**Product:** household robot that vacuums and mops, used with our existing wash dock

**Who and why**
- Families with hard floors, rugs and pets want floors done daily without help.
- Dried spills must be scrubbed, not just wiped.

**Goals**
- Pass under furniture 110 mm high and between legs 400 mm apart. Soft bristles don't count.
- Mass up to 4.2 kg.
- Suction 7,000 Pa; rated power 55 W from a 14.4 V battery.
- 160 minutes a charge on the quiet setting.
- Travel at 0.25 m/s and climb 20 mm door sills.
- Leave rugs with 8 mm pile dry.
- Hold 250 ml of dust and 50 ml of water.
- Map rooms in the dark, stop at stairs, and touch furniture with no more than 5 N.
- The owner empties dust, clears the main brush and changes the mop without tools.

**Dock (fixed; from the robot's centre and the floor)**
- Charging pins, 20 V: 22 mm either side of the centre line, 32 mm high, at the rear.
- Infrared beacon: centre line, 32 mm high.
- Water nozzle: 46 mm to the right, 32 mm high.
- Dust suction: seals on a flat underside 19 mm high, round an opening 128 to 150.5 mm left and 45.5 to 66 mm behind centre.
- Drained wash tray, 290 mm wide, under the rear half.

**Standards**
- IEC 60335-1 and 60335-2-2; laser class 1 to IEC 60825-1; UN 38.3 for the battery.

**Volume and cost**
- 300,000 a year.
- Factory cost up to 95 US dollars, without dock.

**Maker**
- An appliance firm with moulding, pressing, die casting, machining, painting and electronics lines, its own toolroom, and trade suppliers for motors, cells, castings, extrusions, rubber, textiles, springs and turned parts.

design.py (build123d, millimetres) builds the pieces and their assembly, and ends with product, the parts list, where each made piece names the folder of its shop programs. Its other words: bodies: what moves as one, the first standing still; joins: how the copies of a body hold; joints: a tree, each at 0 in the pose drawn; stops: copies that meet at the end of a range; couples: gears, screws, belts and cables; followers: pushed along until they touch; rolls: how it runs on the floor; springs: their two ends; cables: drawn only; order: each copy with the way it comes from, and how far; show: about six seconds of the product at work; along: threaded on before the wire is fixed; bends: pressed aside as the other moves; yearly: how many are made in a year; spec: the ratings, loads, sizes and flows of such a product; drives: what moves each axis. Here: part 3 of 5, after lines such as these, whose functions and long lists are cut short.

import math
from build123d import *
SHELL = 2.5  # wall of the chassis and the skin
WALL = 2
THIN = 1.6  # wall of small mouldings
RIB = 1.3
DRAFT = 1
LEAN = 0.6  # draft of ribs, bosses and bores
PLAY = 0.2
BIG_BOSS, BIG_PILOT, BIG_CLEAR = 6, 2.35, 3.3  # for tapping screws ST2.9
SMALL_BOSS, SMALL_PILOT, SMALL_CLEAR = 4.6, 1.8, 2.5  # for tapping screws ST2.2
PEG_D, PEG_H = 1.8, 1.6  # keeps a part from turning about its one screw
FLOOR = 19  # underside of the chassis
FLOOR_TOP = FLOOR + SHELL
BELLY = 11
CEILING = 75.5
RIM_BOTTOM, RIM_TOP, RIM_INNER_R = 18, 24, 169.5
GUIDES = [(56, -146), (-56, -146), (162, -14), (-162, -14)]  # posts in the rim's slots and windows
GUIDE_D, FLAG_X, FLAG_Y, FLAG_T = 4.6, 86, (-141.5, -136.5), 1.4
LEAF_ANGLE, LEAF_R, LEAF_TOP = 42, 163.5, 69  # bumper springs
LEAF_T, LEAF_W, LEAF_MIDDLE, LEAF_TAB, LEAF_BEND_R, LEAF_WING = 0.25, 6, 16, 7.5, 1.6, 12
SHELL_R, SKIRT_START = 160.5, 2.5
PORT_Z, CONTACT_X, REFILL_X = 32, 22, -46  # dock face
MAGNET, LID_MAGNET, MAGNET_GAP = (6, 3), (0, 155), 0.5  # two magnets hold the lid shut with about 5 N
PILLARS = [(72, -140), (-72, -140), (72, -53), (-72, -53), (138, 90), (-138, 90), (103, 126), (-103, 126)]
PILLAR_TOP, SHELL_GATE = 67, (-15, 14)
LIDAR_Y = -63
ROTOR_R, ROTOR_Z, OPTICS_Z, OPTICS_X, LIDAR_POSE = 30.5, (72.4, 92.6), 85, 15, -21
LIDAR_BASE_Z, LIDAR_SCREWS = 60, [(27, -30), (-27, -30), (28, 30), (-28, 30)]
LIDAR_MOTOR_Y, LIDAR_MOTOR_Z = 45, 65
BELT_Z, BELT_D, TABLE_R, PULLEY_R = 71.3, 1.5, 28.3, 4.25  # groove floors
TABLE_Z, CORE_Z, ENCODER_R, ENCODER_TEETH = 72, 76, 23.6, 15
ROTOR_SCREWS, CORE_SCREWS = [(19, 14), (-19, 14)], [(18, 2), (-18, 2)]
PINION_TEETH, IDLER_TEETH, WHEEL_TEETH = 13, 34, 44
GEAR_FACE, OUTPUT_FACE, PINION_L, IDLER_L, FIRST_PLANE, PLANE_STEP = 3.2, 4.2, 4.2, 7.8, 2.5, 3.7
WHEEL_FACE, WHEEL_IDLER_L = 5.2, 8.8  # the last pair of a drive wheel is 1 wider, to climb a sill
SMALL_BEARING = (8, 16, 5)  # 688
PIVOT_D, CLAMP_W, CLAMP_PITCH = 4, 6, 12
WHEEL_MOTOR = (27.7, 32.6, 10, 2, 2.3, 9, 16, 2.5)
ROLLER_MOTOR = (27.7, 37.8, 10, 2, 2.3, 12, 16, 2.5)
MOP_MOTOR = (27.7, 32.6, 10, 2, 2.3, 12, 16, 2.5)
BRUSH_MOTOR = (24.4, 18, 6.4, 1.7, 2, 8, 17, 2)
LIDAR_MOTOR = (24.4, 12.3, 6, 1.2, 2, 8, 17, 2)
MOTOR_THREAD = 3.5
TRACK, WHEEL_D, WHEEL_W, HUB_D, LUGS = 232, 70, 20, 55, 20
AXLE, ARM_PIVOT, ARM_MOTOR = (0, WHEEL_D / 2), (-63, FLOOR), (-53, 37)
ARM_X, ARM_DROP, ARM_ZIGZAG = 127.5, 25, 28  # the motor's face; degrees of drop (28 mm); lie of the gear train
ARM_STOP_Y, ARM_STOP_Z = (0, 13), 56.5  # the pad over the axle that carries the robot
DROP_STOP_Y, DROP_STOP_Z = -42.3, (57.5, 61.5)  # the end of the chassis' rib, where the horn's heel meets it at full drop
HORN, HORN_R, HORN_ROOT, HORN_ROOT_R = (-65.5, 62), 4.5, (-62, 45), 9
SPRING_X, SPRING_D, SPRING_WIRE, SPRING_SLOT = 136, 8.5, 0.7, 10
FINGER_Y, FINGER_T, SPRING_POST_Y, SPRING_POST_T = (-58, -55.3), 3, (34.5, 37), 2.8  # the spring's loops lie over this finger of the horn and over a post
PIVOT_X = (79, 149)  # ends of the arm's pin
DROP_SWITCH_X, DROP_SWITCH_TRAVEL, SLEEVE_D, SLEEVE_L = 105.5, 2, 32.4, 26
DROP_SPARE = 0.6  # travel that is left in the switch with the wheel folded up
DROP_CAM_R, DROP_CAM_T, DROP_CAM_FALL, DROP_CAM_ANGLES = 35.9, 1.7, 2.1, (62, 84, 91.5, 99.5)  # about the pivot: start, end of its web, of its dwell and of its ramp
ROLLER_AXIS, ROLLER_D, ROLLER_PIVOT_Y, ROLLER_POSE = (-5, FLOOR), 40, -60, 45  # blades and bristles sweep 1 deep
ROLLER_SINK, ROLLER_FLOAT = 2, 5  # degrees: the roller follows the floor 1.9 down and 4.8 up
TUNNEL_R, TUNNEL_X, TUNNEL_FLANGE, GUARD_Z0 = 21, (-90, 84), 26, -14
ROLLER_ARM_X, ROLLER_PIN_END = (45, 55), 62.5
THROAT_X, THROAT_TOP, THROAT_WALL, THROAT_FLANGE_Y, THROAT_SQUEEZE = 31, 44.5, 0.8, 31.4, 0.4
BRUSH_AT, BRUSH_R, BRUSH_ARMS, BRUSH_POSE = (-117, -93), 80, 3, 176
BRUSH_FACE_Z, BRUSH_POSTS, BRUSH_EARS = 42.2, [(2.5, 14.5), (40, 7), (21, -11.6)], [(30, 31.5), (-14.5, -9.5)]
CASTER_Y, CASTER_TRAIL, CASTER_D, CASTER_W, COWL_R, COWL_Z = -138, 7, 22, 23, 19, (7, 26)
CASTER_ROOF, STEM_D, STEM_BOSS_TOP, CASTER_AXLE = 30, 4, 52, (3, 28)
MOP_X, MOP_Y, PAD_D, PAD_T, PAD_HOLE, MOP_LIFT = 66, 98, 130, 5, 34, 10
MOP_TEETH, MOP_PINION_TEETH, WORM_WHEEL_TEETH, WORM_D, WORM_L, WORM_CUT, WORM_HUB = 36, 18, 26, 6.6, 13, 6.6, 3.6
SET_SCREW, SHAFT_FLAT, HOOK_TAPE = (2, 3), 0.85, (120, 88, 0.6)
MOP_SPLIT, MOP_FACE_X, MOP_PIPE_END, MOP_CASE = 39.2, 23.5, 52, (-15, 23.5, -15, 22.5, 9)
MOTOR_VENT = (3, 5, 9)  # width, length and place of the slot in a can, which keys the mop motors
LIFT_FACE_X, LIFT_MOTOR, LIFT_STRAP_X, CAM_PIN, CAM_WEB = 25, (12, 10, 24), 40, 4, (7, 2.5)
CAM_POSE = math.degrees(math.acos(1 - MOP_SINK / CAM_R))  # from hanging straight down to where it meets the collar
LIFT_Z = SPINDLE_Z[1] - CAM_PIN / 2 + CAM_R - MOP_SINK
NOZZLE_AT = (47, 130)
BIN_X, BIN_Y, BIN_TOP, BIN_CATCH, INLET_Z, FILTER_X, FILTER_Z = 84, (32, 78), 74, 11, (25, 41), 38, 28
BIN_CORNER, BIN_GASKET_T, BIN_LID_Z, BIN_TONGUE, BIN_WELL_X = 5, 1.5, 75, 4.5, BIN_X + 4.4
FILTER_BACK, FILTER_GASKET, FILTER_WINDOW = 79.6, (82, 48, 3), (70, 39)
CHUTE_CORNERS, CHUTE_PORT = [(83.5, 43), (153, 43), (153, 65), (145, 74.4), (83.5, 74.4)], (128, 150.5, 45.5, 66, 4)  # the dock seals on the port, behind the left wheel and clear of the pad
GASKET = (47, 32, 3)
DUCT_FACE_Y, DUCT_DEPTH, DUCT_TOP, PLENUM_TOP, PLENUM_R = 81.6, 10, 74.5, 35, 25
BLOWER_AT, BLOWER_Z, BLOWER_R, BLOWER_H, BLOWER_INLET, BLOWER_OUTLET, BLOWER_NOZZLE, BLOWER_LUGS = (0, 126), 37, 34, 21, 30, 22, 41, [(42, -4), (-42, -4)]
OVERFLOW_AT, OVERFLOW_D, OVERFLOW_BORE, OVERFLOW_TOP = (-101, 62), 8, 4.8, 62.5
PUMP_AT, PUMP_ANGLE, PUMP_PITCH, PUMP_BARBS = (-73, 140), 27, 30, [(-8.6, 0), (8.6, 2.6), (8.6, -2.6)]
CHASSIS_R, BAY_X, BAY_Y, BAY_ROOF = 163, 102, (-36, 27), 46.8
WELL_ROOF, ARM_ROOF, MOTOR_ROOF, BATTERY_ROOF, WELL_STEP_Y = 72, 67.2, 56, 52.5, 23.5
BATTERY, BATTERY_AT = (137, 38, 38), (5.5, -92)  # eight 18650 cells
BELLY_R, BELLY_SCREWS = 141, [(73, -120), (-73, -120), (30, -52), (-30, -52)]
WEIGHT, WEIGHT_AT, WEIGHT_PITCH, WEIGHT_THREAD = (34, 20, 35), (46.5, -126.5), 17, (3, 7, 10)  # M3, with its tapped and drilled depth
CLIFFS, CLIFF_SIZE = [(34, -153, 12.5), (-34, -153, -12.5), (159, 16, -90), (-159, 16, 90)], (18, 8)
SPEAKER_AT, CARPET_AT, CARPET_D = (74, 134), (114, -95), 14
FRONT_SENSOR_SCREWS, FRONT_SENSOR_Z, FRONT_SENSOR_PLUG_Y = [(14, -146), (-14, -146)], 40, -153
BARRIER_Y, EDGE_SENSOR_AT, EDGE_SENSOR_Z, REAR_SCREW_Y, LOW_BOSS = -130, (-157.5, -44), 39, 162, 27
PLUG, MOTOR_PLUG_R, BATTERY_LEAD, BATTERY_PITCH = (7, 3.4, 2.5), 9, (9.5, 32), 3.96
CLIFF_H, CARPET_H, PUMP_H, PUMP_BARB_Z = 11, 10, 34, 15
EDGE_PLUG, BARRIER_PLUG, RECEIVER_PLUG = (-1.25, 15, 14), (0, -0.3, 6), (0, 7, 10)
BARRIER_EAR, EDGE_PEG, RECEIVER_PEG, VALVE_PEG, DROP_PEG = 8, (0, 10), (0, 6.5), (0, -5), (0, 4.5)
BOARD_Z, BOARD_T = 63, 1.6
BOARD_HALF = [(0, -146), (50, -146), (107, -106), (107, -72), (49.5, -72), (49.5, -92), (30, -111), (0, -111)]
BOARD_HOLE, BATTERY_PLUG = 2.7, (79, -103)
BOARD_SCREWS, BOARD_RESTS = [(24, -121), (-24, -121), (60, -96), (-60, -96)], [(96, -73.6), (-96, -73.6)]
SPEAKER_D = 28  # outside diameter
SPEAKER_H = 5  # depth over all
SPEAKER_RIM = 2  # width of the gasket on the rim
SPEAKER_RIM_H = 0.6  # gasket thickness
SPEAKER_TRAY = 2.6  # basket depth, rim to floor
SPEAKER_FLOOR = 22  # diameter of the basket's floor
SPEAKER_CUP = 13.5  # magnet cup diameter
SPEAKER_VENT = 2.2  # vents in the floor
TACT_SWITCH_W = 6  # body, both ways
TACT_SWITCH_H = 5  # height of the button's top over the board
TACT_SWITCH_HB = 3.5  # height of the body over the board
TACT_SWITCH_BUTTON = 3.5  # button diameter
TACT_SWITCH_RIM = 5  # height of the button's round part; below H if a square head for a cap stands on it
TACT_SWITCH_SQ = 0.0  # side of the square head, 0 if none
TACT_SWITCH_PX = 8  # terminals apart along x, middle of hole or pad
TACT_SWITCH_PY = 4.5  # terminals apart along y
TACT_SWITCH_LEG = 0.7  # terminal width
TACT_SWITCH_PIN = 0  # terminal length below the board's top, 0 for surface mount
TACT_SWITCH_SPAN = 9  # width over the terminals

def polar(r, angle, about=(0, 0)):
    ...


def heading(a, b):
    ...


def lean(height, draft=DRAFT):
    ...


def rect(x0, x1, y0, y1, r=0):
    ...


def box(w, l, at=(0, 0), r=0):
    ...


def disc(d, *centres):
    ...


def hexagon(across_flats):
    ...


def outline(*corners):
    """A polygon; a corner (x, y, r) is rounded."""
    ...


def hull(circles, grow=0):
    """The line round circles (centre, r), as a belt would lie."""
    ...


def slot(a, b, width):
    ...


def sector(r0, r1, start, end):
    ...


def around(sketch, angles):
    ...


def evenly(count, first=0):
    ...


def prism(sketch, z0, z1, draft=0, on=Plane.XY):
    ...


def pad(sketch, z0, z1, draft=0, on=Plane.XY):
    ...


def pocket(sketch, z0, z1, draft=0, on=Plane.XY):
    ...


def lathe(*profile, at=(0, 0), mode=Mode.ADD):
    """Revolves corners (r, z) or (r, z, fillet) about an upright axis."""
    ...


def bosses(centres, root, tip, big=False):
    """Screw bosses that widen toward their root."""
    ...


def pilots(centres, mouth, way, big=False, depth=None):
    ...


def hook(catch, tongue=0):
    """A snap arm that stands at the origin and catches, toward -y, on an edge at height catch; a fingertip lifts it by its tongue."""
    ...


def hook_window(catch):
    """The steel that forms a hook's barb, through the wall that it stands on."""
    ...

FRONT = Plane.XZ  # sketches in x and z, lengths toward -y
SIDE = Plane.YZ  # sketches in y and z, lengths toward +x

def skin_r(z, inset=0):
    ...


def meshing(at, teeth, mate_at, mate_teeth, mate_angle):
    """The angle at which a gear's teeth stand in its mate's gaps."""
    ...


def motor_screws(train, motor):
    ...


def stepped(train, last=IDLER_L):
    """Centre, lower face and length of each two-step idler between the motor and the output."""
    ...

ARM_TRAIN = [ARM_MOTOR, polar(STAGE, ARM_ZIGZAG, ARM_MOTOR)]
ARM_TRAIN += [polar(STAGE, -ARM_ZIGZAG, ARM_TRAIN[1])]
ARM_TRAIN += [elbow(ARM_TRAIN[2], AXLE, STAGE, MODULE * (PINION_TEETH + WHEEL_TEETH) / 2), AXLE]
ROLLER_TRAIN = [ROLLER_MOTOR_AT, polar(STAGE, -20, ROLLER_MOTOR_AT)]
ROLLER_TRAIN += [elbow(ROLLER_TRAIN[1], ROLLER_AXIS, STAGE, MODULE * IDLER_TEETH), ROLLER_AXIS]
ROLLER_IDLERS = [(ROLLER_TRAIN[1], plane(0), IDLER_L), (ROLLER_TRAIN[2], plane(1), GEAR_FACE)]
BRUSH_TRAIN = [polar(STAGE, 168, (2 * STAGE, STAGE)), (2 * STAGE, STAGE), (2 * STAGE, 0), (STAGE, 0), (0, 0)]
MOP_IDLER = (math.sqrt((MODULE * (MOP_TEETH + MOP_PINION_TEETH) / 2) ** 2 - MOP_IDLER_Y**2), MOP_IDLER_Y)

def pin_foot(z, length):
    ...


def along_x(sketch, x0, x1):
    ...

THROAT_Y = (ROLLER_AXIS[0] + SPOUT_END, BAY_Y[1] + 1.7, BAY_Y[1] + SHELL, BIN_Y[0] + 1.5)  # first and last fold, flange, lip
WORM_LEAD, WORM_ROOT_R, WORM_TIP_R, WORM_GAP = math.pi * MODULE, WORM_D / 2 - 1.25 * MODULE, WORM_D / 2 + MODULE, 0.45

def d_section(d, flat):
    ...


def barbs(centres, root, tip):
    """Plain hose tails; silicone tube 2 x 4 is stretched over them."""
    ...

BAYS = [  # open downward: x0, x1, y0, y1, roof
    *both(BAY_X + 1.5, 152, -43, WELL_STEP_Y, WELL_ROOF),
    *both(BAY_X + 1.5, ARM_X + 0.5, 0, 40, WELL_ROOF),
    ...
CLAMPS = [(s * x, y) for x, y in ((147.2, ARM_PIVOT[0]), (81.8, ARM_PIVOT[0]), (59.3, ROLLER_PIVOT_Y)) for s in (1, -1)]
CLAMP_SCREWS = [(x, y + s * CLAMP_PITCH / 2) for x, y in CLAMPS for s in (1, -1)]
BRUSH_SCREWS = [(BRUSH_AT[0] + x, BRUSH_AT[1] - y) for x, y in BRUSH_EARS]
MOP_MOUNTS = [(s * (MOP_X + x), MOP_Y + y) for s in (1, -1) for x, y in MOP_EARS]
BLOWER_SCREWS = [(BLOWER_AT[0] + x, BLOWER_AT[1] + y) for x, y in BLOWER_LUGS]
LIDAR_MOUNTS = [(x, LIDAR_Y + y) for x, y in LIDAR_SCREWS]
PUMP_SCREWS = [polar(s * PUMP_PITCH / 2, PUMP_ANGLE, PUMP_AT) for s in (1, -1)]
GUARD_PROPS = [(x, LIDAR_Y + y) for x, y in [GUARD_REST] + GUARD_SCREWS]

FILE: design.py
WEIGHTS = [(s * WEIGHT_AT[0], WEIGHT_AT[1]) for s in (1, -1)]
WEIGHT_SCREWS = [(x + s * WEIGHT_PITCH / 2, y) for x, y in WEIGHTS for s in (1, -1)]
BARRIERS = [(s * FLAG_X, BARRIER_Y) for s in (1, -1)]
BARRIER_SCREWS, BARRIER_PEGS = ([(s * (FLAG_X + ear), BARRIER_Y) for s in (1, -1)] for ear in (-BARRIER_EAR, BARRIER_EAR))
CONTACTS = [(s * CONTACT_X, REAR_SCREW_Y) for s in (1, -1)]
RECEIVER_AT, VALVE_AT = (0, REAR_SCREW_Y - 3), (REFILL_X + 9, REAR_SCREW_Y - 4)
LOW_SCREWS = PUMP_SCREWS + BARRIER_SCREWS + CONTACTS + [RECEIVER_AT, VALVE_AT]
DROP_SCREWS, DROP_SCREW_Z = [(s * DROP_SWITCH_X, ARM_MOTOR[0] - 10) for s in (1, -1)], MOTOR_ROOF + SHELL + 5
FENCES, FENCE_TOP = [(CHASSIS_R - PLAY, -50, -30), (170.4, 3, 29), (170.4, 170, 177)], 60  # radius, from, to
TIES, TIE_TOP = [(70, -135.6, 65, -112.6), (72, -57.5, 72, -71), (38, -71, 38, -60), (15, -71, 15, -37)], 44  # stiffening ribs
ROOF_RIBS = [(-BAY_X, y, x, y) for x, y in ((-20, -21), (-20, -9), (28, 6), (28, 20))] + [(x, -34, x, 24) for x in (-80, -60, -40, -20)] + [(x, 6, x, 20) for x in (4, 28)]
ROOF_RIB_TOP = 56
NOZZLES = [(s * NOZZLE_AT[0], NOZZLE_AT[1]) for s in (1, -1)]


def chassis_bays(grow=0):
    bays = [prism(rect(x0 - grow, x1 + grow, y0 - grow, y1 + grow, 2 + grow), FLOOR, roof + grow, DRAFT) for x0, x1, y0, y1, roof in BAYS]
    return bays[0].fuse(*bays[1:], prism(disc(2 * (COWL_R + 2 + grow), (0, CASTER_Y)), FLOOR, CASTER_ROOF + grow, DRAFT))


def saddles(grow=0):
    """Half-round seats for the pivots of the wheel arms and the roller housing."""
    spans = [(PIVOT_X, ARM_PIVOT[0]), ((ROLLER_ARM_X[0], ROLLER_PIN_END), ROLLER_PIVOT_Y)]
    beds = [along_x(disc(PIVOT_D + 0.1 + 2 * grow, (y, FLOOR)), s * (x0 - 0.1 - grow), s * (x1 + 0.1 + grow)) for (x0, x1), y in spans for s in (1, -1)]
    return [bed & prism(box(400, 400), FLOOR, FLOOR + 10) for bed in beds]


def columns(centres, top, outside, web):
    """Tall bosses, cored from below up to a web."""
    pad(disc(outside + 2 * lean(top - FLOOR_TOP, LEAN), *centres), FLOOR_TOP, top, LEAN)
    pocket(disc(outside - 2 * THIN + 2 * lean(top - FLOOR, LEAN), *centres), FLOOR, top - web, LEAN)


def cliff_outline(place, grow=0):
    x, y, angle = place
    return Pos(x, y) * Rot(0, 0, angle) * box(CLIFF_SIZE[0] + 2 * grow, CLIFF_SIZE[1] + 2 * grow, r=max(1 + grow, 0.5))


def cliff_hook_places():
    return [Pos(x, y, FLOOR_TOP) * Rot(0, 0, angle) * Pos(0, CLIFF_SIZE[1] / 2 + PLAY) for x, y, angle in CLIFFS]


def shifted(at, by):
    return at[0] + by[0], at[1] + by[1]


def pegs(centres, root):
    pad(disc(PEG_D, *centres), root, root + PEG_H)


def make_chassis():
    well_x = BIN_WELL_X
    with BuildPart() as chassis:
        floor = disc(2 * CHASSIS_R) + (disc(2 * skin_r(FLOOR_TOP, SHELL + 0.4)) & rect(-200, 200, SKIRT_START, 200))
        pad(floor + disc(10, *GUIDES[2:], EDGE_SENSOR_AT) + [box(11, 19, at, 3) for at in CLAMPS[:2]], FLOOR, FLOOR_TOP)
        add([chassis_bays(SHELL), *saddles(SHELL)])
        pad(rect(-9, 9, CASTER_Y + COWL_R, BATTERY_AT[1] - BATTERY[1] / 2), FLOOR_TOP, CASTER_ROOF + SHELL, LEAN)  # joins the caster's well to the battery's bay
        pad([sector(r - 2.4, r, a, b) for r, a, b in FENCES], FLOOR_TOP, FENCE_TOP, LEAN)
        pad([slot(a, b, THIN + PLAY) for s in (1, -1) for a, b in (((s * x0, y0), (s * x1, y1)) for x0, y0, x1, y1 in TIES)], FLOOR_TOP, TIE_TOP, LEAN)
        pad([slot((x0, y0), (x1, y1), THIN) for x0, y0, x1, y1 in ROOF_RIBS], BAY_ROOF + SHELL, ROOF_RIB_TOP, LEAN)
        # The bin's well
        pad([rect(s * well_x, s * (well_x + 2.3), BAY_Y[1], FILTER_BACK + 2.1) + rect(s * 44.4, s * (well_x + 2.3), FILTER_BACK - 0.2, FILTER_BACK + 2.1) for s in (1, -1)], FLOOR_TOP, CEILING, 0.55)
        pad(rect(-well_x - 1, well_x + 1, BAY_Y[1] - 0.3, BAY_Y[1] + 1.9), BAY_ROOF + SHELL, CEILING, 0.55)
        pad([box(6.4, THIN, (s * (BIN_X + 2.6), y)) for s, y in ((1, BIN_Y[0] + 7), (-1, BIN_Y[0] + 7), (-1, BIN_Y[1] - 8))], FLOOR_TOP, FLOOR_TOP + 10, DRAFT)
        pocket(rect(well_x - 1, well_x + 3, CHUTE_CORNERS[0][1] - 0.1, CHUTE_CORNERS[-1][1] + 0.1), FLOOR_TOP, CEILING, -LEAN)  # takes the emptying chute
        pad([rect(x - 1.1, x + 1.1, BAY_Y[1] + 1, BIN_Y[0] + lean(BIN_TOP - FLOOR_TOP) - 0.1) for x in (-60, 60)], FLOOR_TOP, BAY_ROOF, DRAFT)  # take the push of the filter's gasket
        # Bosses
        bosses(CLAMP_SCREWS, FLOOR_TOP, FLOOR + 7.5)
        bosses(BELLY_SCREWS, FLOOR_TOP, FLOOR + 10, big=True)
        bosses(LOW_SCREWS, FLOOR_TOP, LOW_BOSS)
        bosses(MOP_MOUNTS, FLOOR_TOP, MOP_SPLIT - WALL)
        bosses(BRUSH_SCREWS, FLOOR_TOP, BRUSH_FACE_Z - WALL)
        bosses([EDGE_SENSOR_AT], FLOOR_TOP, EDGE_SENSOR_Z)
        bosses(FRONT_SENSOR_SCREWS, CASTER_ROOF + SHELL, FRONT_SENSOR_Z)
        bosses(DROP_SCREWS, MOTOR_ROOF + SHELL, DROP_SCREW_Z)
        bosses(LIDAR_MOUNTS[:2] + GUARD_PROPS[:3], BATTERY_ROOF + SHELL, LIDAR_BASE_Z)
        bosses(LIDAR_MOUNTS[2:] + GUARD_PROPS[3:], BAY_ROOF + SHELL, LIDAR_BASE_Z)
        bosses(BOARD_SCREWS[2:], BATTERY_ROOF + SHELL, BOARD_Z)
        pad(disc(2.4, *BOARD_RESTS), MOTOR_ROOF, BOARD_Z, LEAN)
        pad(disc(9, *GUIDES), FLOOR_TOP, RIM_TOP - WALL - 0.1)
        pad(disc(GUIDE_D, *GUIDES), FLOOR_TOP, RIM_TOP + PLAY)
        pad(disc(8.4, (0, CASTER_Y)), CASTER_ROOF + SHELL, STEM_BOSS_TOP, LEAN)
        # Seats and fences
        pad([cliff_outline(place, RIB + PLAY) for place in CLIFFS] + [disc(CARPET_D + 3, CARPET_AT)], FLOOR_TOP, FLOOR_TOP + 3)
        pad(disc(SPEAKER_D + 3, SPEAKER_AT), FLOOR_TOP, FLOOR_TOP + 3)
        pad([slot(a, b, RIB) for a, b in (((-120, 73.8), (-140, 73.8)), ((-160.9, 50), (-155.4, 65)))], FLOOR_TOP, FLOOR_TOP + 3)
        pad([box(20, RIB, (s * 24, DUCT_FACE_Y + 2.6)) for s in (1, -1)] + [Pos(*BLOWER_AT) * sector(PLENUM_R - 3.3, PLENUM_R - 2, 20, 160)], FLOOR_TOP, FLOOR_TOP + 3)
        pad(box(8, THIN, (REFILL_X, VALVE_AT[1] - 8.9)), FLOOR_TOP, PORT_Z - 2.7, LEAN)  # takes the push of the dock's nozzle
        barbs(NOZZLES, FLOOR_TOP, FLOOR_TOP + 5)
        pad([box(CONTACT_W, THIN, (x, y - CONTACT_FOOT - THIN / 2)) for x, y in CONTACTS], FLOOR_TOP, LOW_BOSS + 1.2, LEAN)  # square the contacts
        long, wide, high = WEIGHT
        for (x, y), s in zip(WEIGHTS, (1, -1)):
            pad([box(RIB, 8, (x + end * (long + RIB + 2 * PLAY) / 2, y - 4)) for end in (1, -1)] + [box(16, RIB, (x - s * 8, y - (wide + RIB) / 2 - PLAY))], FLOOR_TOP, FLOOR_TOP + 6, LEAN)
            pad([rect(x + u - THIN / 2, x + u + THIN / 2, y + wide / 2 + PLAY, y + wide / 2 + 3.5) for u in (-10, 10)], FLOOR_TOP, TIE_TOP, LEAN)
        # Pegs
        low_pegs = [(RECEIVER_AT, shifted(RECEIVER_AT, RECEIVER_PEG)), (VALVE_AT, shifted(VALVE_AT, VALVE_PEG))]
        pad([slot(*ends, PEG_D + 0.4) for ends in low_pegs] + [disc(3.4, *BARRIER_PEGS)], FLOOR_TOP, LOW_BOSS, LEAN)
        pegs([at for _, at in low_pegs], LOW_BOSS)
        pad(disc(SMALL_CLEAR - 0.1, *BARRIER_PEGS), LOW_BOSS, LOW_BOSS + PEG_H)
        x, y = shifted(EDGE_SENSOR_AT, EDGE_PEG)
        pad(slot((x - 1.5, y), (x + 4.5, y), PEG_D + 0.6), FLOOR_TOP, EDGE_SENSOR_Z, LEAN)
        pegs([(x, y)], EDGE_SENSOR_Z)
        pegs([shifted((x, ARM_MOTOR[0]), DROP_PEG) for x, _ in DROP_SCREWS], MOTOR_ROOF + SHELL)
        add([chassis_bays(), *saddles()], mode=Mode.SUBTRACT)
        columns(PILLARS, PILLAR_TOP, 9.6, WALL)
        columns(BOARD_SCREWS[:2], BOARD_Z, 6.8, 7.5)
        columns(BLOWER_SCREWS, BLOWER_Z + BLOWER_H, 6.8, 7.5)
        for s in (1, -1):  # the stop over the axle, the drop stop, the slot through which the spring is hooked on, and its post, which the top shell caps
            x, (front, back), under = s * SPRING_X, SPRING_POST_Y, HORN[1] - SPRING_D / 2 - 0.7
            pad(rect(s * ARM_X, s * (ARM_X + 2.4), ARM_STOP_Y[0] - 1, WELL_STEP_Y + 1), WELL_ROOF, ARM_STOP_Z, LEAN)
            pad(rect(s * ARM_X, s * (ARM_X + 2.4), DROP_STOP_Y - lean(WELL_ROOF - DROP_STOP_Z[1], LEAN), ARM_STOP_Y[0]), WELL_ROOF, DROP_STOP_Z[0], LEAN)
            pocket(rect(x - SPRING_SLOT / 2, x + SPRING_SLOT / 2, FINGER_Y[0] - 4, WELL_STEP_Y + 4), CEILING, under, LEAN)
            for y0, y1, top in ((WELL_STEP_Y + 1.5, back + 2.5, under), (back, back + 2.5, HORN[1] - SPRING_WIRE / 2), (front, back, CEILING - 0.4)):
                pad(slot((x, y0), (x, y1), SPRING_POST_T), FLOOR_TOP, top, LEAN)
        pad(box(WALL, 5, (BATTERY_AT[0] + BATTERY[0] / 2 + 1.3, -73.7)), BATTERY_ROOF, FLOOR + 10, LEAN)  # ends the battery's room
        # Holes
        pocket(disc(BIG_CLEAR, *PILLARS), PILLAR_TOP - WALL, PILLAR_TOP)
        pilots(CLAMP_SCREWS, FLOOR, 1)
        pilots(BELLY_SCREWS, FLOOR, 1, big=True)
        pilots(LOW_SCREWS, LOW_BOSS, -1, depth=6.7)
        pilots(GUIDES, RIM_TOP + PLAY, -1)
        for centres, top, depth in ((MOP_MOUNTS, MOP_SPLIT - WALL, 15), (BRUSH_SCREWS, BRUSH_FACE_Z - WALL, 18), ([EDGE_SENSOR_AT], EDGE_SENSOR_Z, 18), (FRONT_SENSOR_SCREWS, FRONT_SENSOR_Z, 8),
                                    (DROP_SCREWS, DROP_SCREW_Z, 6), (LIDAR_MOUNTS + GUARD_PROPS, LIDAR_BASE_Z, 6), (BOARD_SCREWS, BOARD_Z, 6), (BLOWER_SCREWS, BLOWER_Z + BLOWER_H, 6)):
            pilots(centres, top, -1, depth=depth)
        pocket([cliff_outline(place, 0.1) for place in CLIFFS] + [disc(CARPET_D + PLAY, CARPET_AT), disc(SPEAKER_D - 2 * SPEAKER_RIM, SPEAKER_AT)], FLOOR_TOP, FLOOR_TOP + 3)
        pocket(disc(SPEAKER_D + PLAY, SPEAKER_AT), FLOOR_TOP + 1, FLOOR_TOP + 3)
        grille = [SPEAKER_AT] + [polar(r, a, SPEAKER_AT) for r, n in ((4.5, 6), (9, 12)) for a in evenly(n)]
        pocket([cliff_outline(place, -1.5) for place in CLIFFS] + [disc(CARPET_D - 3, CARPET_AT), disc(2, *grille), disc(18, (MOP_X, MOP_Y), (-MOP_X, MOP_Y)), disc(13, BRUSH_AT),
               rect(*CHUTE_PORT), disc(OVERFLOW_D + PLAY, OVERFLOW_AT), disc(BIG_CLEAR, *WEIGHT_SCREWS), disc(5.4, *((BRUSH_AT[0] + x, BRUSH_AT[1] - y) for x, y in BRUSH_POSTS))], FLOOR, FLOOR_TOP)
        for place in cliff_hook_places():
            add(place * hook_window(CLIFF_H), mode=Mode.SUBTRACT)
            add(place * hook(CLIFF_H))
        pocket(disc(1.3, *NOZZLES), FLOOR, FLOOR_TOP + 5)
        pocket(disc(STEM_D + 0.15, (0, CASTER_Y)), CASTER_ROOF, STEM_BOSS_TOP, -LEAN)
        pocket(disc(4, *((s * DROP_SWITCH_X, ARM_MOTOR[0]) for s in (1, -1))) + [box(15, 8, (s * 94, -62), 1) for s in (1, -1)], MOTOR_ROOF, MOTOR_ROOF + SHELL)  # plungers, and the wheel leads' plugs (JST PHR-6)
        pocket(box(14, 15, shifted(BATTERY_PLUG, (1, 0)), 1), BATTERY_ROOF, BATTERY_ROOF + SHELL)  # battery plug, JST VHR-3N
        pocket(rect(36, 47, -37, -26), CEILING, BAY_ROOF + 4, 3)  # roller motor lead
        pocket(rect(-THROAT_X - 2, THROAT_X + 2, BAY_Y[1] - 2.5, BAY_Y[1] + 4.5), CEILING, FLOOR_TOP, DRAFT)
        pocket(rect(-THROAT_X - 0.8, THROAT_X + 0.8, BAY_Y[1] - 1, THROAT_Y[1]), FLOOR, FLOOR_TOP)  # room for the bellows' last fold
    return chassis.part


def make_nose_weight():
    """Two bring the centre of mass 15 ahead of the axle, so that the caster stays down when the wet pads are raised."""
    (long, wide, high), (thread, tapped, drilled) = WEIGHT, WEIGHT_THREAD
    holes = [(s * WEIGHT_PITCH / 2, 0) for s in (1, -1)]
    with BuildPart() as weight:
        pad(box(long, wide), 0, high)
        pocket(disc(thread, *holes), 0, tapped)
        pocket(disc(2.5, *holes), 0, drilled)
    return weight.part


def belly_body(inset):
    bowl = lathe((0, BELLY + inset), (BELLY_R - inset / 4, BELLY + inset), (CHASSIS_R - 3 * inset, FLOOR - 0.6), (CHASSIS_R - 3 * inset, FLOOR), (0, FLOOR), mode=Mode.PRIVATE)
    return bowl & prism(rect(-BAY_X + inset, BAY_X - inset, -200, BAY_Y[0] - 0.5 - inset, 5 - inset), FLOOR, BELLY, DRAFT)

def make_bottom_cover():
    with BuildPart() as cover:
        add(belly_body(0))
        add(belly_body(SHELL), mode=Mode.SUBTRACT)
        pad(disc(10, *BELLY_SCREWS), BELLY + SHELL, FLOOR, DRAFT)
        pocket(disc(6.8, *BELLY_SCREWS), BELLY, FLOOR - WALL, DRAFT)
        pocket(disc(BIG_CLEAR, *BELLY_SCREWS), BELLY, FLOOR)
        pocket([rect(s * 96, s * 106, -72, -30) for s in (1, -1)], FLOOR, BELLY + SHELL, DRAFT)  # the wheel arms pass here
        sink = lean(BAY_Y[0] - 0.5 - ROLLER_PIVOT_Y, ROLLER_SINK)  # the roller deck hangs in these notches when the robot is lifted
        pocket([rect(s * (ROLLER_ARM_X[0] - 1), s * (ROLLER_ARM_X[1] + 1), BAY_Y[0] - 5, BAY_Y[0]) for s in (1, -1)], FLOOR, FLOOR - sink)
        pocket([disc(2 * COWL_R + 3, (0, CASTER_Y))] + [cliff_outline(place, -1) for place in CLIFFS[:2]], BELLY, FLOOR)
    return cover.part


def board_outline():
    half = BOARD_HALF[1:-1]
    return outline(*((x, y, 2) for x, y in half + [(-x, y) for x, y in reversed(half)]))


def make_main_board():
    with BuildPart() as board:
        pad(board_outline() - disc(BOARD_HOLE, *BOARD_SCREWS), 0, BOARD_T)
    return board.part


def board_edge(edge, along, side):
    """A place on one of the board's edges, counted from the front, and the way that it faces."""
    way = heading(*BOARD_HALF[edge:edge + 2])
    x, y = polar(along, way, BOARD_HALF[edge])
    return side * x, y, way - 90 if side > 0 else 270 - way


SOCKETS = {
    **{f"{side} {name}": board_edge(edge, along, s) for side, s in (("left", 1), ("right", -1)) for name, edge, along in (("front", 1, 37), ("side", 2, 18), ("wheel", 3, 13.5), ("mop", 3, 32.9))},
    "obstacle": board_edge(0, 14, -1), "brush": board_edge(2, 7.6, -1), "roller": board_edge(3, 50.3, 1), "pump": board_edge(3, 51.5, -1),
    "dock": board_edge(5, 14, 1), "blower": board_edge(5, 14, -1), "speaker": board_edge(6, 19, 1), "lidar": board_edge(6, 17, -1),
}


CONTACT_T, CONTACT_W, CONTACT_FOOT, CONTACT_REACH, CONTACT_H = 0.4, 12, 4, 6, 11


def angle_strip(thickness, foot, reach, height, radius):
    """The side view of a strip that lies on z = 0 from -foot and turns up to height, with its outer face at reach."""
    return outline((-foot, 0), (reach, 0, radius + thickness), (reach, height), (reach - thickness, height), (reach - thickness, thickness, radius), (-foot, thickness))


def make_charging_contact():
    with BuildPart() as contact:
        pad(angle_strip(CONTACT_T, CONTACT_FOOT, CONTACT_REACH, CONTACT_H, 2 * CONTACT_T), -CONTACT_W / 2, CONTACT_W / 2, on=SIDE)
        pocket(disc(SMALL_CLEAR), 0, CONTACT_T)
    return contact.part


LEAF_NECK, LEAF_FOOT, LEAF_LOW, LEAF_WING_R = 10, 4, 2.5, 3


def leaf_wing():
    """Length of a wing's straight, from its bend to the bumper's wall."""
    x, y = polar(LEAF_WING_R, LEAF_WING - 90, (LEAF_MIDDLE / 2, LEAF_R + LEAF_WING_R))
    along = x * math.cos(math.radians(LEAF_WING)) + y * math.sin(math.radians(LEAF_WING))
    return math.sqrt(along**2 - x * x - y * y + skin_r(LEAF_TOP - LEAF_LOW, SHELL) ** 2) - along


def make_bumper_spring():
    """A bow with a tab; drawn upside down, with +y toward the bumper."""
    centre = (LEAF_MIDDLE / 2, LEAF_TAB + LEAF_WING_R)
    inner, outer = (polar(r, LEAF_WING - 90, centre) for r in (LEAF_WING_R, LEAF_WING_R + LEAF_T))
    wing = Pos(*centre) * sector(LEAF_WING_R, LEAF_WING_R + LEAF_T, -90, LEAF_WING - 90) + outline(inner, outer, polar(leaf_wing(), LEAF_WING, outer), polar(leaf_wing(), LEAF_WING, inner))
    with BuildPart() as leaf:
        pad(wing + rect(0, LEAF_MIDDLE / 2, LEAF_TAB - LEAF_T, LEAF_TAB), LEAF_LOW, LEAF_LOW + LEAF_W)
        mirror(about=Plane.YZ)
        pad(angle_strip(LEAF_T, LEAF_FOOT, LEAF_TAB, LEAF_LOW, LEAF_BEND_R), -LEAF_NECK / 2, LEAF_NECK / 2, on=SIDE)
        pocket(disc(SMALL_CLEAR), 0, LEAF_T)
    return leaf.part


# ---------------------------------------------------------------- bought parts
def pan_screw(d, length, head, high, point):
    with BuildPart() as screw:
        lathe((0, -length), (point[0] / 2, -length), (d / 2, point[1] - length), (d / 2, 0), (head / 2, 0), (head / 2, 0.55 * high), (0.33 * head, high), (0, high))
        pocket(box(0.5 * head, 0.12 * head) + box(0.12 * head, 0.5 * head), high, 0.45 * high)
    return screw.part


def make_small_screw():
    return pan_screw(2.2, 6.5, 4.2, 1.83, (0.4, 1.76))


def make_large_screw():
    return pan_screw(2.9, 9.5, 5.5, 2.41, (0.6, 2.32))


def make_flange_screw():
    with BuildPart() as screw:
        add(pan_screw(2.2, 4.5, 4.2, 1.83, (0.4, 1.2)))
        pad(disc(7.6), 0, 0.6)
    return screw.part


def make_motor_screw():
    return pan_screw(2.5, 5, 5, 2.1, (1.9, 0.3))


def make_small_motor_screw():
    return pan_screw(2, 4, 4, 1.6, (1.5, 0.24))


def make_weight_screw():
    return pan_screw(3, 8, 5.6, 2.4, (2.3, 0.36))


def make_spindle_screw():
    return pan_screw(3, 6, 5.6, 2.4, (2.3, 0.36))


def dowel(d, length):
    with BuildPart() as pin:
        pad(disc(d), 0, length)
        chamfer(pin.edges().filter_by(GeomType.CIRCLE), d / 10)
    return pin.part


def e_clip(groove, outside, thickness):
    with BuildPart() as clip:
        pad(disc(outside) - disc(groove) - outline((0, 0.36 * groove), (outside, 0.62 * groove), (outside, -0.62 * groove), (0, -0.36 * groove)), 0, thickness)
    return clip.part


def ring(bore, outside, width):
    with BuildPart() as part:
        pad(disc(outside) - disc(bore), 0, width)
    return part.part


def inner_ring(bearing):
    bore, outside, width = bearing
    return ring(bore, bore + 0.32 * (outside - bore), width)


def outer_ring(bearing):
    bore, outside, width = bearing
    with BuildPart() as part:
        add(ring(bore + 0.32 * (outside - bore) + 0.4, outside, width))
        chamfer(part.edges().filter_by(GeomType.CIRCLE).group_by(SortBy.RADIUS)[-1], 0.3)
    return part.part


def make_magnet():
    return dowel(*MAGNET)


def make_set_screw():
    d, length = SET_SCREW
    with BuildPart() as screw:
        lathe((0, -length), (0.75, -length), (d / 2, 0.25 - length), (d / 2, 0), (0, 0))
        pocket(hexagon(0.9), 0, -1.2)
    return screw.part


def plug(at, z, way=1):
    """The keyed socket that takes a lead's plug."""
    pad(box(*PLUG[:2], at) - box(1.6, 1, (at[0], at[1] + PLUG[1] / 2)), z, z + way * PLUG[2])


def can_motor(motor, encoder=False):
    d, length, boss, boss_h, shaft, _, spacing, thread = motor
    cap = length / 6
    with BuildPart() as can:
        pad(disc(d), 0, cap - length)
        fillet(can.faces().sort_by(Axis.Z)[-1].edges(), 0.9)
        pad(disc(d - 1), cap - length, -length)
        pad(disc(boss), 0, boss_h)
        if encoder:
            pad(disc(d - 3), -length - 1.5, -length - 2.7)  # Hall board
            pad(disc(12), -length, -length - 6)  # magnet disc under its cap
            pad(box(9, 4, (0, MOTOR_PLUG_R)), -length - 2.7, -length - 6.5)  # socket
        else:
            pad(disc(boss), -length, -length - 2)
            if motor in (BRUSH_MOTOR, LIDAR_MOTOR):
                pad(rect(d / 2 - 2, d / 2 + PLUG[2], -PLUG[0] / 2, PLUG[0] / 2), -length, PLUG[1] - length)  # socket
            else:
                plug((0, MOTOR_PLUG_R), -length, -1)
        pocket([box(MOTOR_VENT[0], 2, (0, s * d / 2)) for s in (1, -1)], -MOTOR_VENT[2] + MOTOR_VENT[1] / 2, -MOTOR_VENT[2] - MOTOR_VENT[1] / 2)
        pocket(disc(shaft + 0.04), boss_h, -length - 2)
        pocket(disc(thread, (spacing / 2, 0), (-spacing / 2, 0)), 0, -MOTOR_THREAD)
    return can.part


def motor_shaft(motor, flat=False):
    """Its tail shows in the end cap, where it is backed up while a gear is pressed on."""
    with BuildPart() as shaft:
        pad(disc(motor[4]), -motor[1] - 1.9, motor[5])
        chamfer(shaft.edges().group_by(Axis.Z)[-1], 0.2)
        if flat:
            pocket(rect(SHAFT_FLAT, motor[4], -motor[4], motor[4]), motor[3] + 0.5, motor[5])
    return shaft.part


def make_lift_motor():
    wide, high, long = LIFT_MOTOR
    with BuildPart() as motor:
        pad(box(wide, high), 0, -9)
        pad(disc(wide) & box(wide, high), -9, -long)
        pad(disc(4), 0, 0.6)
        plug((0, 0), -long, -1)
        pocket(disc(3.04), 0.6, -3)
    return motor.part


def make_lift_motor_shaft():
    with BuildPart() as shaft:
        pad(disc(3), -2.9, 1.2)
        pad(d_section(3, 2.5), 1.2, 9)
    return shaft.part


def make_blower():
    r, h = BLOWER_R, BLOWER_H
    with BuildPart() as case:
        pad(disc(2 * r), 0, h)
        pad(rect(r - BLOWER_OUTLET, r, 0, h, 2), 0, BLOWER_NOZZLE, on=SIDE)
        pocket(disc(2 * r - 3), 1.5, h - 1.5)
        pocket(rect(r - BLOWER_OUTLET + 1.5, r - 1.5, 1.5, h - 1.5), 0, BLOWER_NOZZLE, on=SIDE)
        pad(disc(GASKET[0] + 3), 1.5, 2.6)
        pocket(disc(BLOWER_INLET), 0, 2.6)
        pad([slot(at, (0, 0), 8) for at in BLOWER_LUGS], h, h + WALL)
        pad(disc(46), h, h + 8)
        pad(box(36, 32, r=5), h + 8, h + 9.2)  # driver board
        pad(disc(10) + box(6, 11, (-13, 0)), h + 9.2, h + 13)
        pocket(disc(3.04), h - 1.5, h + 7)
        pocket(disc(SMALL_CLEAR, *BLOWER_LUGS), h, h + WALL)
    return case.part


def make_blower_impeller():
    with BuildPart() as impeller:
        pad(disc(54), 15, 16.5)
        pad(around(outline((12, 0), (13, 0.6), (23.5, 13), (22.6, 13.4)), evenly(9)), 15, 3)
        pad(disc(3), 10, BLOWER_H + 6.9)
    return impeller.part


def make_lidar_core():
    top = CORE_Z + 1.2
    with BuildPart() as core:
        pad(disc(53) - disc(6.4, *ROTOR_SCREWS) - disc(SMALL_CLEAR, *CORE_SCREWS), CORE_Z, top)
        pad(rect(-20, 20, -12, -3, 1), top, OPTICS_Z + 5)
        pad(disc(7, (-OPTICS_X, OPTICS_Z)), 12, 20.5, on=FRONT)  # laser
        pad(disc(9, (OPTICS_X - 2, OPTICS_Z)), 12, 21.5, on=FRONT)  # receiver lens
        pad(disc(18), CORE_Z, LIDAR_BASE_Z + WALL + 4)  # power coil and data light
        pad(box(5, 5.2, (0, -ENCODER_R + 0.2)), CORE_Z, LIDAR_BASE_Z + 4.5)
        pocket(disc(2 * ENCODER_R + 2.2) - disc(2 * ENCODER_R - 2.2), LIDAR_BASE_Z, LIDAR_BASE_Z + 8.5)  # the light barrier's slot
    return core.part


def make_lidar_coupler():
    with BuildPart() as coupler:
        pad(disc(18), 0, 3)
    return coupler.part


def make_lidar_belt():
    path = hull([((0, 0), TABLE_R), ((0, LIDAR_MOTOR_Y), PULLEY_R)], BELT_D / 2).wire()
    with BuildPart() as belt:
        with BuildSketch(Plane(path @ 0, z_dir=path % 0)):
            Circle(BELT_D / 2)
        sweep(path=path)
    return belt.part


def make_filter():
    """Its frame lies flat on the bin's leaning wall, which takes the push of the gasket."""
    rear, top = BIN_Y[1], BIN_TOP
    with BuildPart() as element:
        pad(rect(-FILTER_X, FILTER_X, FILTER_Z, top), -rear + 11, -rear - 1, on=FRONT)
        pad(rect(-FILTER_X - 3, FILTER_X + 3, FILTER_Z - 2, top), -rear + 4.8, -rear + 3.1, on=FRONT)
        pad(outline((rear - lean(top - FILTER_Z + 2), FILTER_Z - 2), (FILTER_BACK, FILTER_Z - 2), (FILTER_BACK + lean(top - FILTER_Z + 2, LEAN), top), (rear, top)), -FILTER_X - 3, FILTER_X + 3, on=SIDE)  # the frame's sealing face
        for y, way in ((rear - 11, 1), (rear + 3, -1)):
            pocket([outline((x - 1.6, y), (x + 1.6, y), (x, y + way * 9)) for x in range(-32 + 1 - way, 33, 4)], FILTER_Z + 3, top - 4)  # pleats
    return element.part


def make_battery():
    long, wide, high = BATTERY
    with BuildPart() as pack:
        pad(rect(-wide / 2, wide / 2, 0, high, 5), -long / 2, long / 2, on=SIDE)
        pad(box(8, 11, (long / 2 + 3, BATTERY_LEAD[0])), BATTERY_LEAD[1], BATTERY_LEAD[1] + 4)  # grommet of the leads
    return pack.part


def make_battery_pad():
    with BuildPart() as foam:
        pad(box(20, 20, r=2), 0, 1.5)
    return foam.part


def lug(towards, wide=6):
    """A screw lug on z = 0 that reaches from the origin to a body."""
    pad(slot((0, 0), towards, wide) - disc(SMALL_CLEAR), 0, WALL)


def peg_hole(at):
    pocket(disc(PEG_D + 0.1, at), 0, WALL)


def make_front_sensor():
    with BuildPart() as sensor:
        pad(rect(-29, 29, -162, -150, 2), FRONT_SENSOR_Z - 2, FRONT_SENSOR_Z + 21)
        pad([slot(at, (at[0], -152), 6) - disc(SMALL_CLEAR, at) for at in FRONT_SENSOR_SCREWS], FRONT_SENSOR_Z, FRONT_SENSOR_Z + WALL)
        pad(disc(11, (0, 50)) + disc(7, (22, 50), (-22, 50)), 162, 163.5, on=FRONT)  # camera and two line lasers
    return sensor.part


def make_cliff_sensor():
    with BuildPart() as sensor:
        pad(cliff_outline((0, 0, 0)), 0, CLIFF_H)
        pad(disc(4, (4, 0), (-4, 0)), 0, -1.5)
        plug((0, 0), CLIFF_H)
    return sensor.part


def make_carpet_sensor():
    with BuildPart() as sensor:
        pad(disc(CARPET_D), 0, CARPET_H)
        plug((0, 0), CARPET_H)
    return sensor.part


def make_edge_sensor():
    with BuildPart() as sensor:
        pad(rect(-5, 2.5, 4, 26, 1), 0, EDGE_PLUG[2])
        plug(EDGE_PLUG[:2], EDGE_PLUG[2])
        lug((0, 5), 5)
        peg_hole(EDGE_PEG)
        pad(disc(5, (10, 8), (20, 8)), -5, -5.8, on=SIDE)
    return sensor.part


def make_light_barrier():
    """One ear takes the screw and the other a peg; the flag cuts the beam after 1.5."""
    mouth, ears = FLAG_Y[1] + 0.5 - BARRIER_Y, [(s * BARRIER_EAR, 0) for s in (1, -1)]
    with BuildPart() as barrier:
        pad(rect(-5, 5, mouth, 1.6, 0.5), -2, BARRIER_PLUG[2])
        pad(slot(*ears, 4.6) - disc(SMALL_CLEAR, *ears), 0, WALL)
        pocket(rect(-1.6, 1.6, mouth, mouth + 3.5), -2, BARRIER_PLUG[2])
        plug(BARRIER_PLUG[:2], BARRIER_PLUG[2])
    return barrier.part


def make_dock_receiver():
    with BuildPart() as receiver:
        pad(rect(-5, 5, 4, 10, 1), 0, RECEIVER_PLUG[2])
        plug(RECEIVER_PLUG[:2], RECEIVER_PLUG[2])
        lug((0, 5))
        peg_hole(RECEIVER_PEG)
        pad(disc(5, (0, PORT_Z - LOW_BOSS)), -10, -11.5, on=FRONT)
    return receiver.part


def make_refill_valve():
    axis = (REFILL_X - VALVE_AT[0], PORT_Z - LOW_BOSS)
    with BuildPart() as valve:
        pad(disc(10, axis), 8, -5, on=FRONT)
        pad(disc(3, axis), 8, 13, on=FRONT)
        lug((axis[0] + 3, 0))
        lug(VALVE_PEG, 4.6)
        peg_hole(VALVE_PEG)
        pocket(disc(5, axis), -5, -1, on=FRONT)
    return valve.part


def make_pump():
    ends = [(s * PUMP_PITCH / 2, 0) for s in (1, -1)]
    with BuildPart() as pump:
        pad(disc(22), -4, 10)
        pad(slot(*ends, 6) - disc(SMALL_CLEAR, *ends), 0, WALL)
        pad(box(12, 10), 10, 19)
        pad(disc(12) & box(12, 10), 19, PUMP_H)
        plug((0, 0), PUMP_H)
        pad(disc(3, *PUMP_BARBS), 10, PUMP_BARB_Z)
    return pump.part


def make_speaker_basket():
    a, b, g = SPEAKER_D / 2 - SPEAKER_RIM - 0.8, SPEAKER_FLOOR / 2, -SPEAKER_RIM_H
    with BuildPart() as basket:
        with BuildSketch(Plane.XZ):  # 0.5 mm sheet, pressed to a tray with a flat rim
            with BuildLine():
                Polyline((0, -SPEAKER_TRAY), (b, -SPEAKER_TRAY), (a, g), (SPEAKER_D / 2, g), (SPEAKER_D / 2, g - 0.5), (a + 0.5, g - 0.5), (b + 0.4, -SPEAKER_TRAY - 0.5), (0, -SPEAKER_TRAY - 0.5), close=True)
            make_face()
        revolve(axis=Axis.Z)
        with PolarLocations((SPEAKER_CUP + SPEAKER_FLOOR) / 4, 6):
            Cylinder(SPEAKER_VENT / 2, 100, mode=Mode.SUBTRACT)
        with Locations((0, 0, -SPEAKER_H)):
            Cylinder(SPEAKER_CUP / 2, SPEAKER_H - SPEAKER_TRAY, align=(Align.CENTER, Align.CENTER, Align.MIN))  # the magnet in its cup
        fillet(basket.edges().group_by(Axis.Z)[0], 0.5)
    return basket.part


def make_speaker_cone():
    a, g, c = SPEAKER_D / 2 - SPEAKER_RIM, -SPEAKER_RIM_H, SPEAKER_CUP * 0.36
    roll, low = 0.07 * SPEAKER_D, -SPEAKER_TRAY + 0.6
    with BuildPart() as cone:
        with BuildSketch(Plane.XZ):  # rim, roll, cone and dome: one curve drawn twice, 0.25 mm apart
            with BuildLine():
                for up in (0, 0.25):
                    Line((a - 0.02, g + up), (a - 0.8, g + up))
                    ThreePointArc((a - 0.8, g + up), (a - 0.8 - roll / 2, g + up + 0.1 * roll), (a - 0.8 - roll, g + up))
                    Line((a - 0.8 - roll, g + up), (c, low + up))
                    ThreePointArc((c, low + up), (c / 2, low + up + 0.19 * c), (0, low + up + 0.25 * c))
                Line((a - 0.02, g), (a - 0.02, g + 0.25))
                Line((0, low + 0.25 * c), (0, low + 0.25 * c + 0.25))
            make_face()
        revolve(axis=Axis.Z)
    return cone.part


def make_speaker_gasket():
    with BuildPart() as gasket:
        Cylinder(SPEAKER_D / 2, SPEAKER_RIM_H, align=(Align.CENTER, Align.CENTER, Align.MAX))
        Cylinder(SPEAKER_D / 2 - SPEAKER_RIM, SPEAKER_RIM_H, align=(Align.CENTER, Align.CENTER, Align.MAX), mode=Mode.SUBTRACT)
    return gasket.part


def make_speaker_terminals():
    wide = (SPEAKER_FLOOR - SPEAKER_CUP) / 2 - 0.6
    with BuildPart() as terminals:
        with Locations((0, -(SPEAKER_FLOOR + SPEAKER_CUP) / 4, -SPEAKER_TRAY - 0.5)):
            Box(SPEAKER_CUP * 0.38, wide, 0.6, align=(Align.CENTER, Align.CENTER, Align.MAX))
        with Locations((-SPEAKER_CUP * 0.1, -(SPEAKER_FLOOR + SPEAKER_CUP) / 4, -SPEAKER_TRAY - 1.1), (SPEAKER_CUP * 0.1, -(SPEAKER_FLOOR + SPEAKER_CUP) / 4, -SPEAKER_TRAY - 1.1)):
            Cylinder(min(wide, SPEAKER_CUP * 0.2) * 0.4, 0.2, align=(Align.CENTER, Align.CENTER, Align.MAX))  # solder
    return terminals.part


def make_drop_switch():
    """The origin lies on the plunger's axis, on the roof that it stands on."""
    high = DROP_SCREW_Z - MOTOR_ROOF - SHELL
    screw = (0, DROP_SCREWS[0][1] - ARM_MOTOR[0])
    with BuildPart() as switch:
        pad(box(5.8, 12.8), 0, high + WALL)
        pad(slot(screw, (0, -5), 5.6) - disc(SMALL_CLEAR, screw), high, high + WALL)
        pocket(disc(DROP_PLUNGER_D + 0.1), 0, high)
        peg_hole(DROP_PEG)
    return switch.part


DROP_TIP_R, DROP_PLUNGER_D = 1, 2.5
DROP_PLUNGER_Z = FLOOR - DROP_TIP_R + math.sqrt((DROP_CAM_R - lean(ARM_X - DROP_SWITCH_X, LEAN) + DROP_TIP_R) ** 2 - (ARM_MOTOR[0] - ARM_PIVOT[0] - DROP_PLUNGER_D / 2 + DROP_TIP_R) ** 2)


def make_drop_plunger():
    with BuildPart() as plunger:
        pad(disc(DROP_PLUNGER_D), 0, DROP_SCREW_Z - DROP_PLUNGER_Z - DROP_SPARE)
        fillet(plunger.edges().group_by(Axis.Z)[0], DROP_TIP_R)
    return plunger.part


def make_tact_switch_body():
    side, pin = TACT_SWITCH_W / 2, TACT_SWITCH_PX / 2
    leg = [(side - 0.3, 1), (side - 0.3, 1.3), (side + 0.7, 1.3), (side + 0.7, 0.3), (TACT_SWITCH_SPAN / 2, 0.3), (TACT_SWITCH_SPAN / 2, 0), (side + 0.4, 0), (side + 0.4, 1)]
    if TACT_SWITCH_PIN:  # kinked, so that it holds in the board until it is soldered
        leg = [(side - 0.3, 1), (side - 0.3, 1.3), (pin + 0.15, 1.3), (pin + 0.15, 0), (TACT_SWITCH_SPAN / 2, -1), (pin + 0.15, -2), (pin + 0.1, -TACT_SWITCH_PIN),
               (pin - 0.1, -TACT_SWITCH_PIN), (pin - 0.15, -2), (TACT_SWITCH_SPAN / 2 - 0.3, -1), (pin - 0.15, 0), (pin - 0.15, 1)]
    with BuildPart() as body:
        with Locations((0, 0, (TACT_SWITCH_HB - 0.4) / 2)):
            Box(TACT_SWITCH_W, TACT_SWITCH_W, TACT_SWITCH_HB - 0.4)
        with Locations((0, 0, TACT_SWITCH_HB - 0.2)):
            Box(TACT_SWITCH_W - 0.3, TACT_SWITCH_W - 0.3, 0.4)  # the steel cover
        with Locations(*[(s * 0.38 * TACT_SWITCH_W, t * 0.38 * TACT_SWITCH_W, TACT_SWITCH_HB + 0.1) for s in (-1, 1) for t in (-1, 1)]):
            Cylinder(0.07 * TACT_SWITCH_W, 0.2)  # the pegs that rivet it on
        with Locations((0, 0, TACT_SWITCH_HB)):
            Cylinder(TACT_SWITCH_BUTTON / 2 + 0.1, 2.6, mode=Mode.SUBTRACT)
        for y in (-TACT_SWITCH_PY / 2, TACT_SWITCH_PY / 2):
            with BuildSketch(Plane.XZ.offset(y)):
                with BuildLine():
                    Polyline(*leg, close=True)
                make_face()
                mirror(about=Plane.YZ)
            extrude(amount=TACT_SWITCH_LEG / 2, both=True)
    return body.part


def make_tact_switch_button():
    with BuildPart() as button:
        with Locations((0, 0, TACT_SWITCH_HB - 0.8)):
            Cylinder(TACT_SWITCH_BUTTON / 2, TACT_SWITCH_RIM - TACT_SWITCH_HB + 0.8, align=(Align.CENTER, Align.CENTER, Align.MIN))
        chamfer(button.faces().sort_by(Axis.Z)[-1].edges(), 0.15)
        if TACT_SWITCH_SQ:
            with Locations((0, 0, (TACT_SWITCH_RIM + TACT_SWITCH_H) / 2)):
                Box(TACT_SWITCH_SQ, TACT_SWITCH_SQ, TACT_SWITCH_H - TACT_SWITCH_RIM)  # a cap presses onto it
    return button.part

# ---------------------------------------------------------------- where the copies stand
SIDES = {"left": 1, "right": -1}
FLIP = Rot(180, 0, 0)
ARM = {side: Plane((s * ARM_X, 0, 0), x_dir=(0, s, 0), z_dir=(s, 0, 0)).location for side, s in SIDES.items()}
ROLLER = Pos(0, *ROLLER_AXIS)
ROLLER_ENDS = ROLLER * SIDE.location
ROLLER_SPIN = ROLLER_ENDS * Rot(0, 0, ROLLER_POSE)
ROLLER_BOX = Pos(TUNNEL_X[1], 0, 0) * SIDE.location
BRUSH_BOX = Pos(*BRUSH_AT, BRUSH_FACE_Z) * FLIP
MOP = {side: Pos(s * MOP_X, MOP_Y) for side, s in SIDES.items()}
LIDAR = Pos(0, LIDAR_Y)
SCANNER = LIDAR * Rot(0, 0, LIDAR_POSE)
CASTER = Pos(0, CASTER_Y)
SPEAKER = Pos(*SPEAKER_AT, FLOOR_TOP + 1) * Rot(0, 180, 0)


def handed(points, side):
    return [(SIDES[side] * x, y) for x, y in points]


def down(centres, z, frame=Pos()):
    return [frame * Pos(x, y, z) for x, y in centres]


def up(centres, z, frame=Pos()):
    return [place * FLIP for place in down(centres, z, frame)]


def gearbox(frame, train, motor, output_teeth, output_angle=0, plain=False):
    """Places the motor and the gears of a train, each in mesh with the next."""
    angles, teeth = [output_angle], output_teeth
    for k in range(len(train) - 2, -1, -1):
        driving = IDLER_TEETH if plain and k == len(train) - 2 else PINION_TEETH
        angles.insert(0, meshing(train[k], driving, train[k + 1], teeth, angles[0]))
        teeth = IDLER_TEETH
    idlers = ROLLER_IDLERS if plain else stepped(train, WHEEL_IDLER_L if output_teeth == WHEEL_TEETH else IDLER_L)
    return {"motor": frame * Pos(*train[0]) * Rot(0, 0, heading(*train[:2]) + 90),
            "pinion": frame * Pos(*train[0], FIRST_PLANE - PLAY) * Rot(0, 0, angles[0]),
            "idlers": [frame * Pos(*at, z) * Rot(0, 0, a) for (at, z, _), a in zip(idlers, angles[1:])],
            "pins": [frame * Pos(*at, pin_foot(z, length)) for at, z, length in idlers],
            "output": frame * Pos(*train[-1]) * Rot(0, 0, output_angle),
            "bearing": frame * Pos(*train[-1], WALL - SMALL_BEARING[2]),
            "screws": down(motor_screws(train, motor), WALL, frame)}


BOXES = {side: gearbox(ARM[side], handed(ARM_TRAIN, side), WHEEL_MOTOR, WHEEL_TEETH) for side in SIDES}
BOXES["roller"] = gearbox(ROLLER_BOX, ROLLER_TRAIN, ROLLER_MOTOR, IDLER_TEETH, ROLLER_POSE, plain=True)
BOXES["brush"] = gearbox(BRUSH_BOX, BRUSH_TRAIN, BRUSH_MOTOR, IDLER_TEETH, -BRUSH_POSE)
BOXES["brush"]["motor"] *= Rot(0, 0, 180)  # its plug faces the rear, so that the lead stays clear of the bumper's spring
WHEELS = {side: BOXES[side]["output"] * Pos(0, 0, TRACK / 2 - ARM_X) for side in SIDES}


def inboard(side, x, z, x_dir):
    """A motor's frame in a mop drive: its shaft points at the spindle."""
    s = SIDES[side]
    return MOP[side] * Plane((s * x, 0, z), x_dir=x_dir, z_dir=(-s, 0, 0)).location


MOP_MOTORS = {side: inboard(side, MOP_FACE_X, MOP_SPLIT, (0, 1, 0)) for side in SIDES}
LIFT_MOTORS = {side: inboard(side, LIFT_FACE_X, LIFT_Z, (0, -s, 0)) for side, s in SIDES.items()}
CAMS = {side: LIFT_MOTORS[side] * Rot(0, 0, s * CAM_POSE) for side, s in SIDES.items()}
WORM_START = MOP_MOTOR[3] + 0.5
MOP_SHAFTS = {side: MOP_MOTORS[side] * Rot(0, 0, -360 * (MOP_FACE_X - WORM_START - MOP_IDLER[0]) / WORM_LEAD) for side in SIDES}
SET_SCREWS = {side: MOP_SHAFTS[side] * Pos(SHAFT_FLAT + SET_SCREW[1], 0, WORM_START + WORM_HUB / 2) * Rot(0, 90, 0) for side in SIDES}
MOP_IDLERS = {side: handed([MOP_IDLER], side)[0] for side in SIDES}
MOP_SPINS = {side: MOP[side] * Rot(0, 0, meshing((0, 0), MOP_TEETH, MOP_IDLERS[side], MOP_PINION_TEETH, -90)) for side in SIDES}
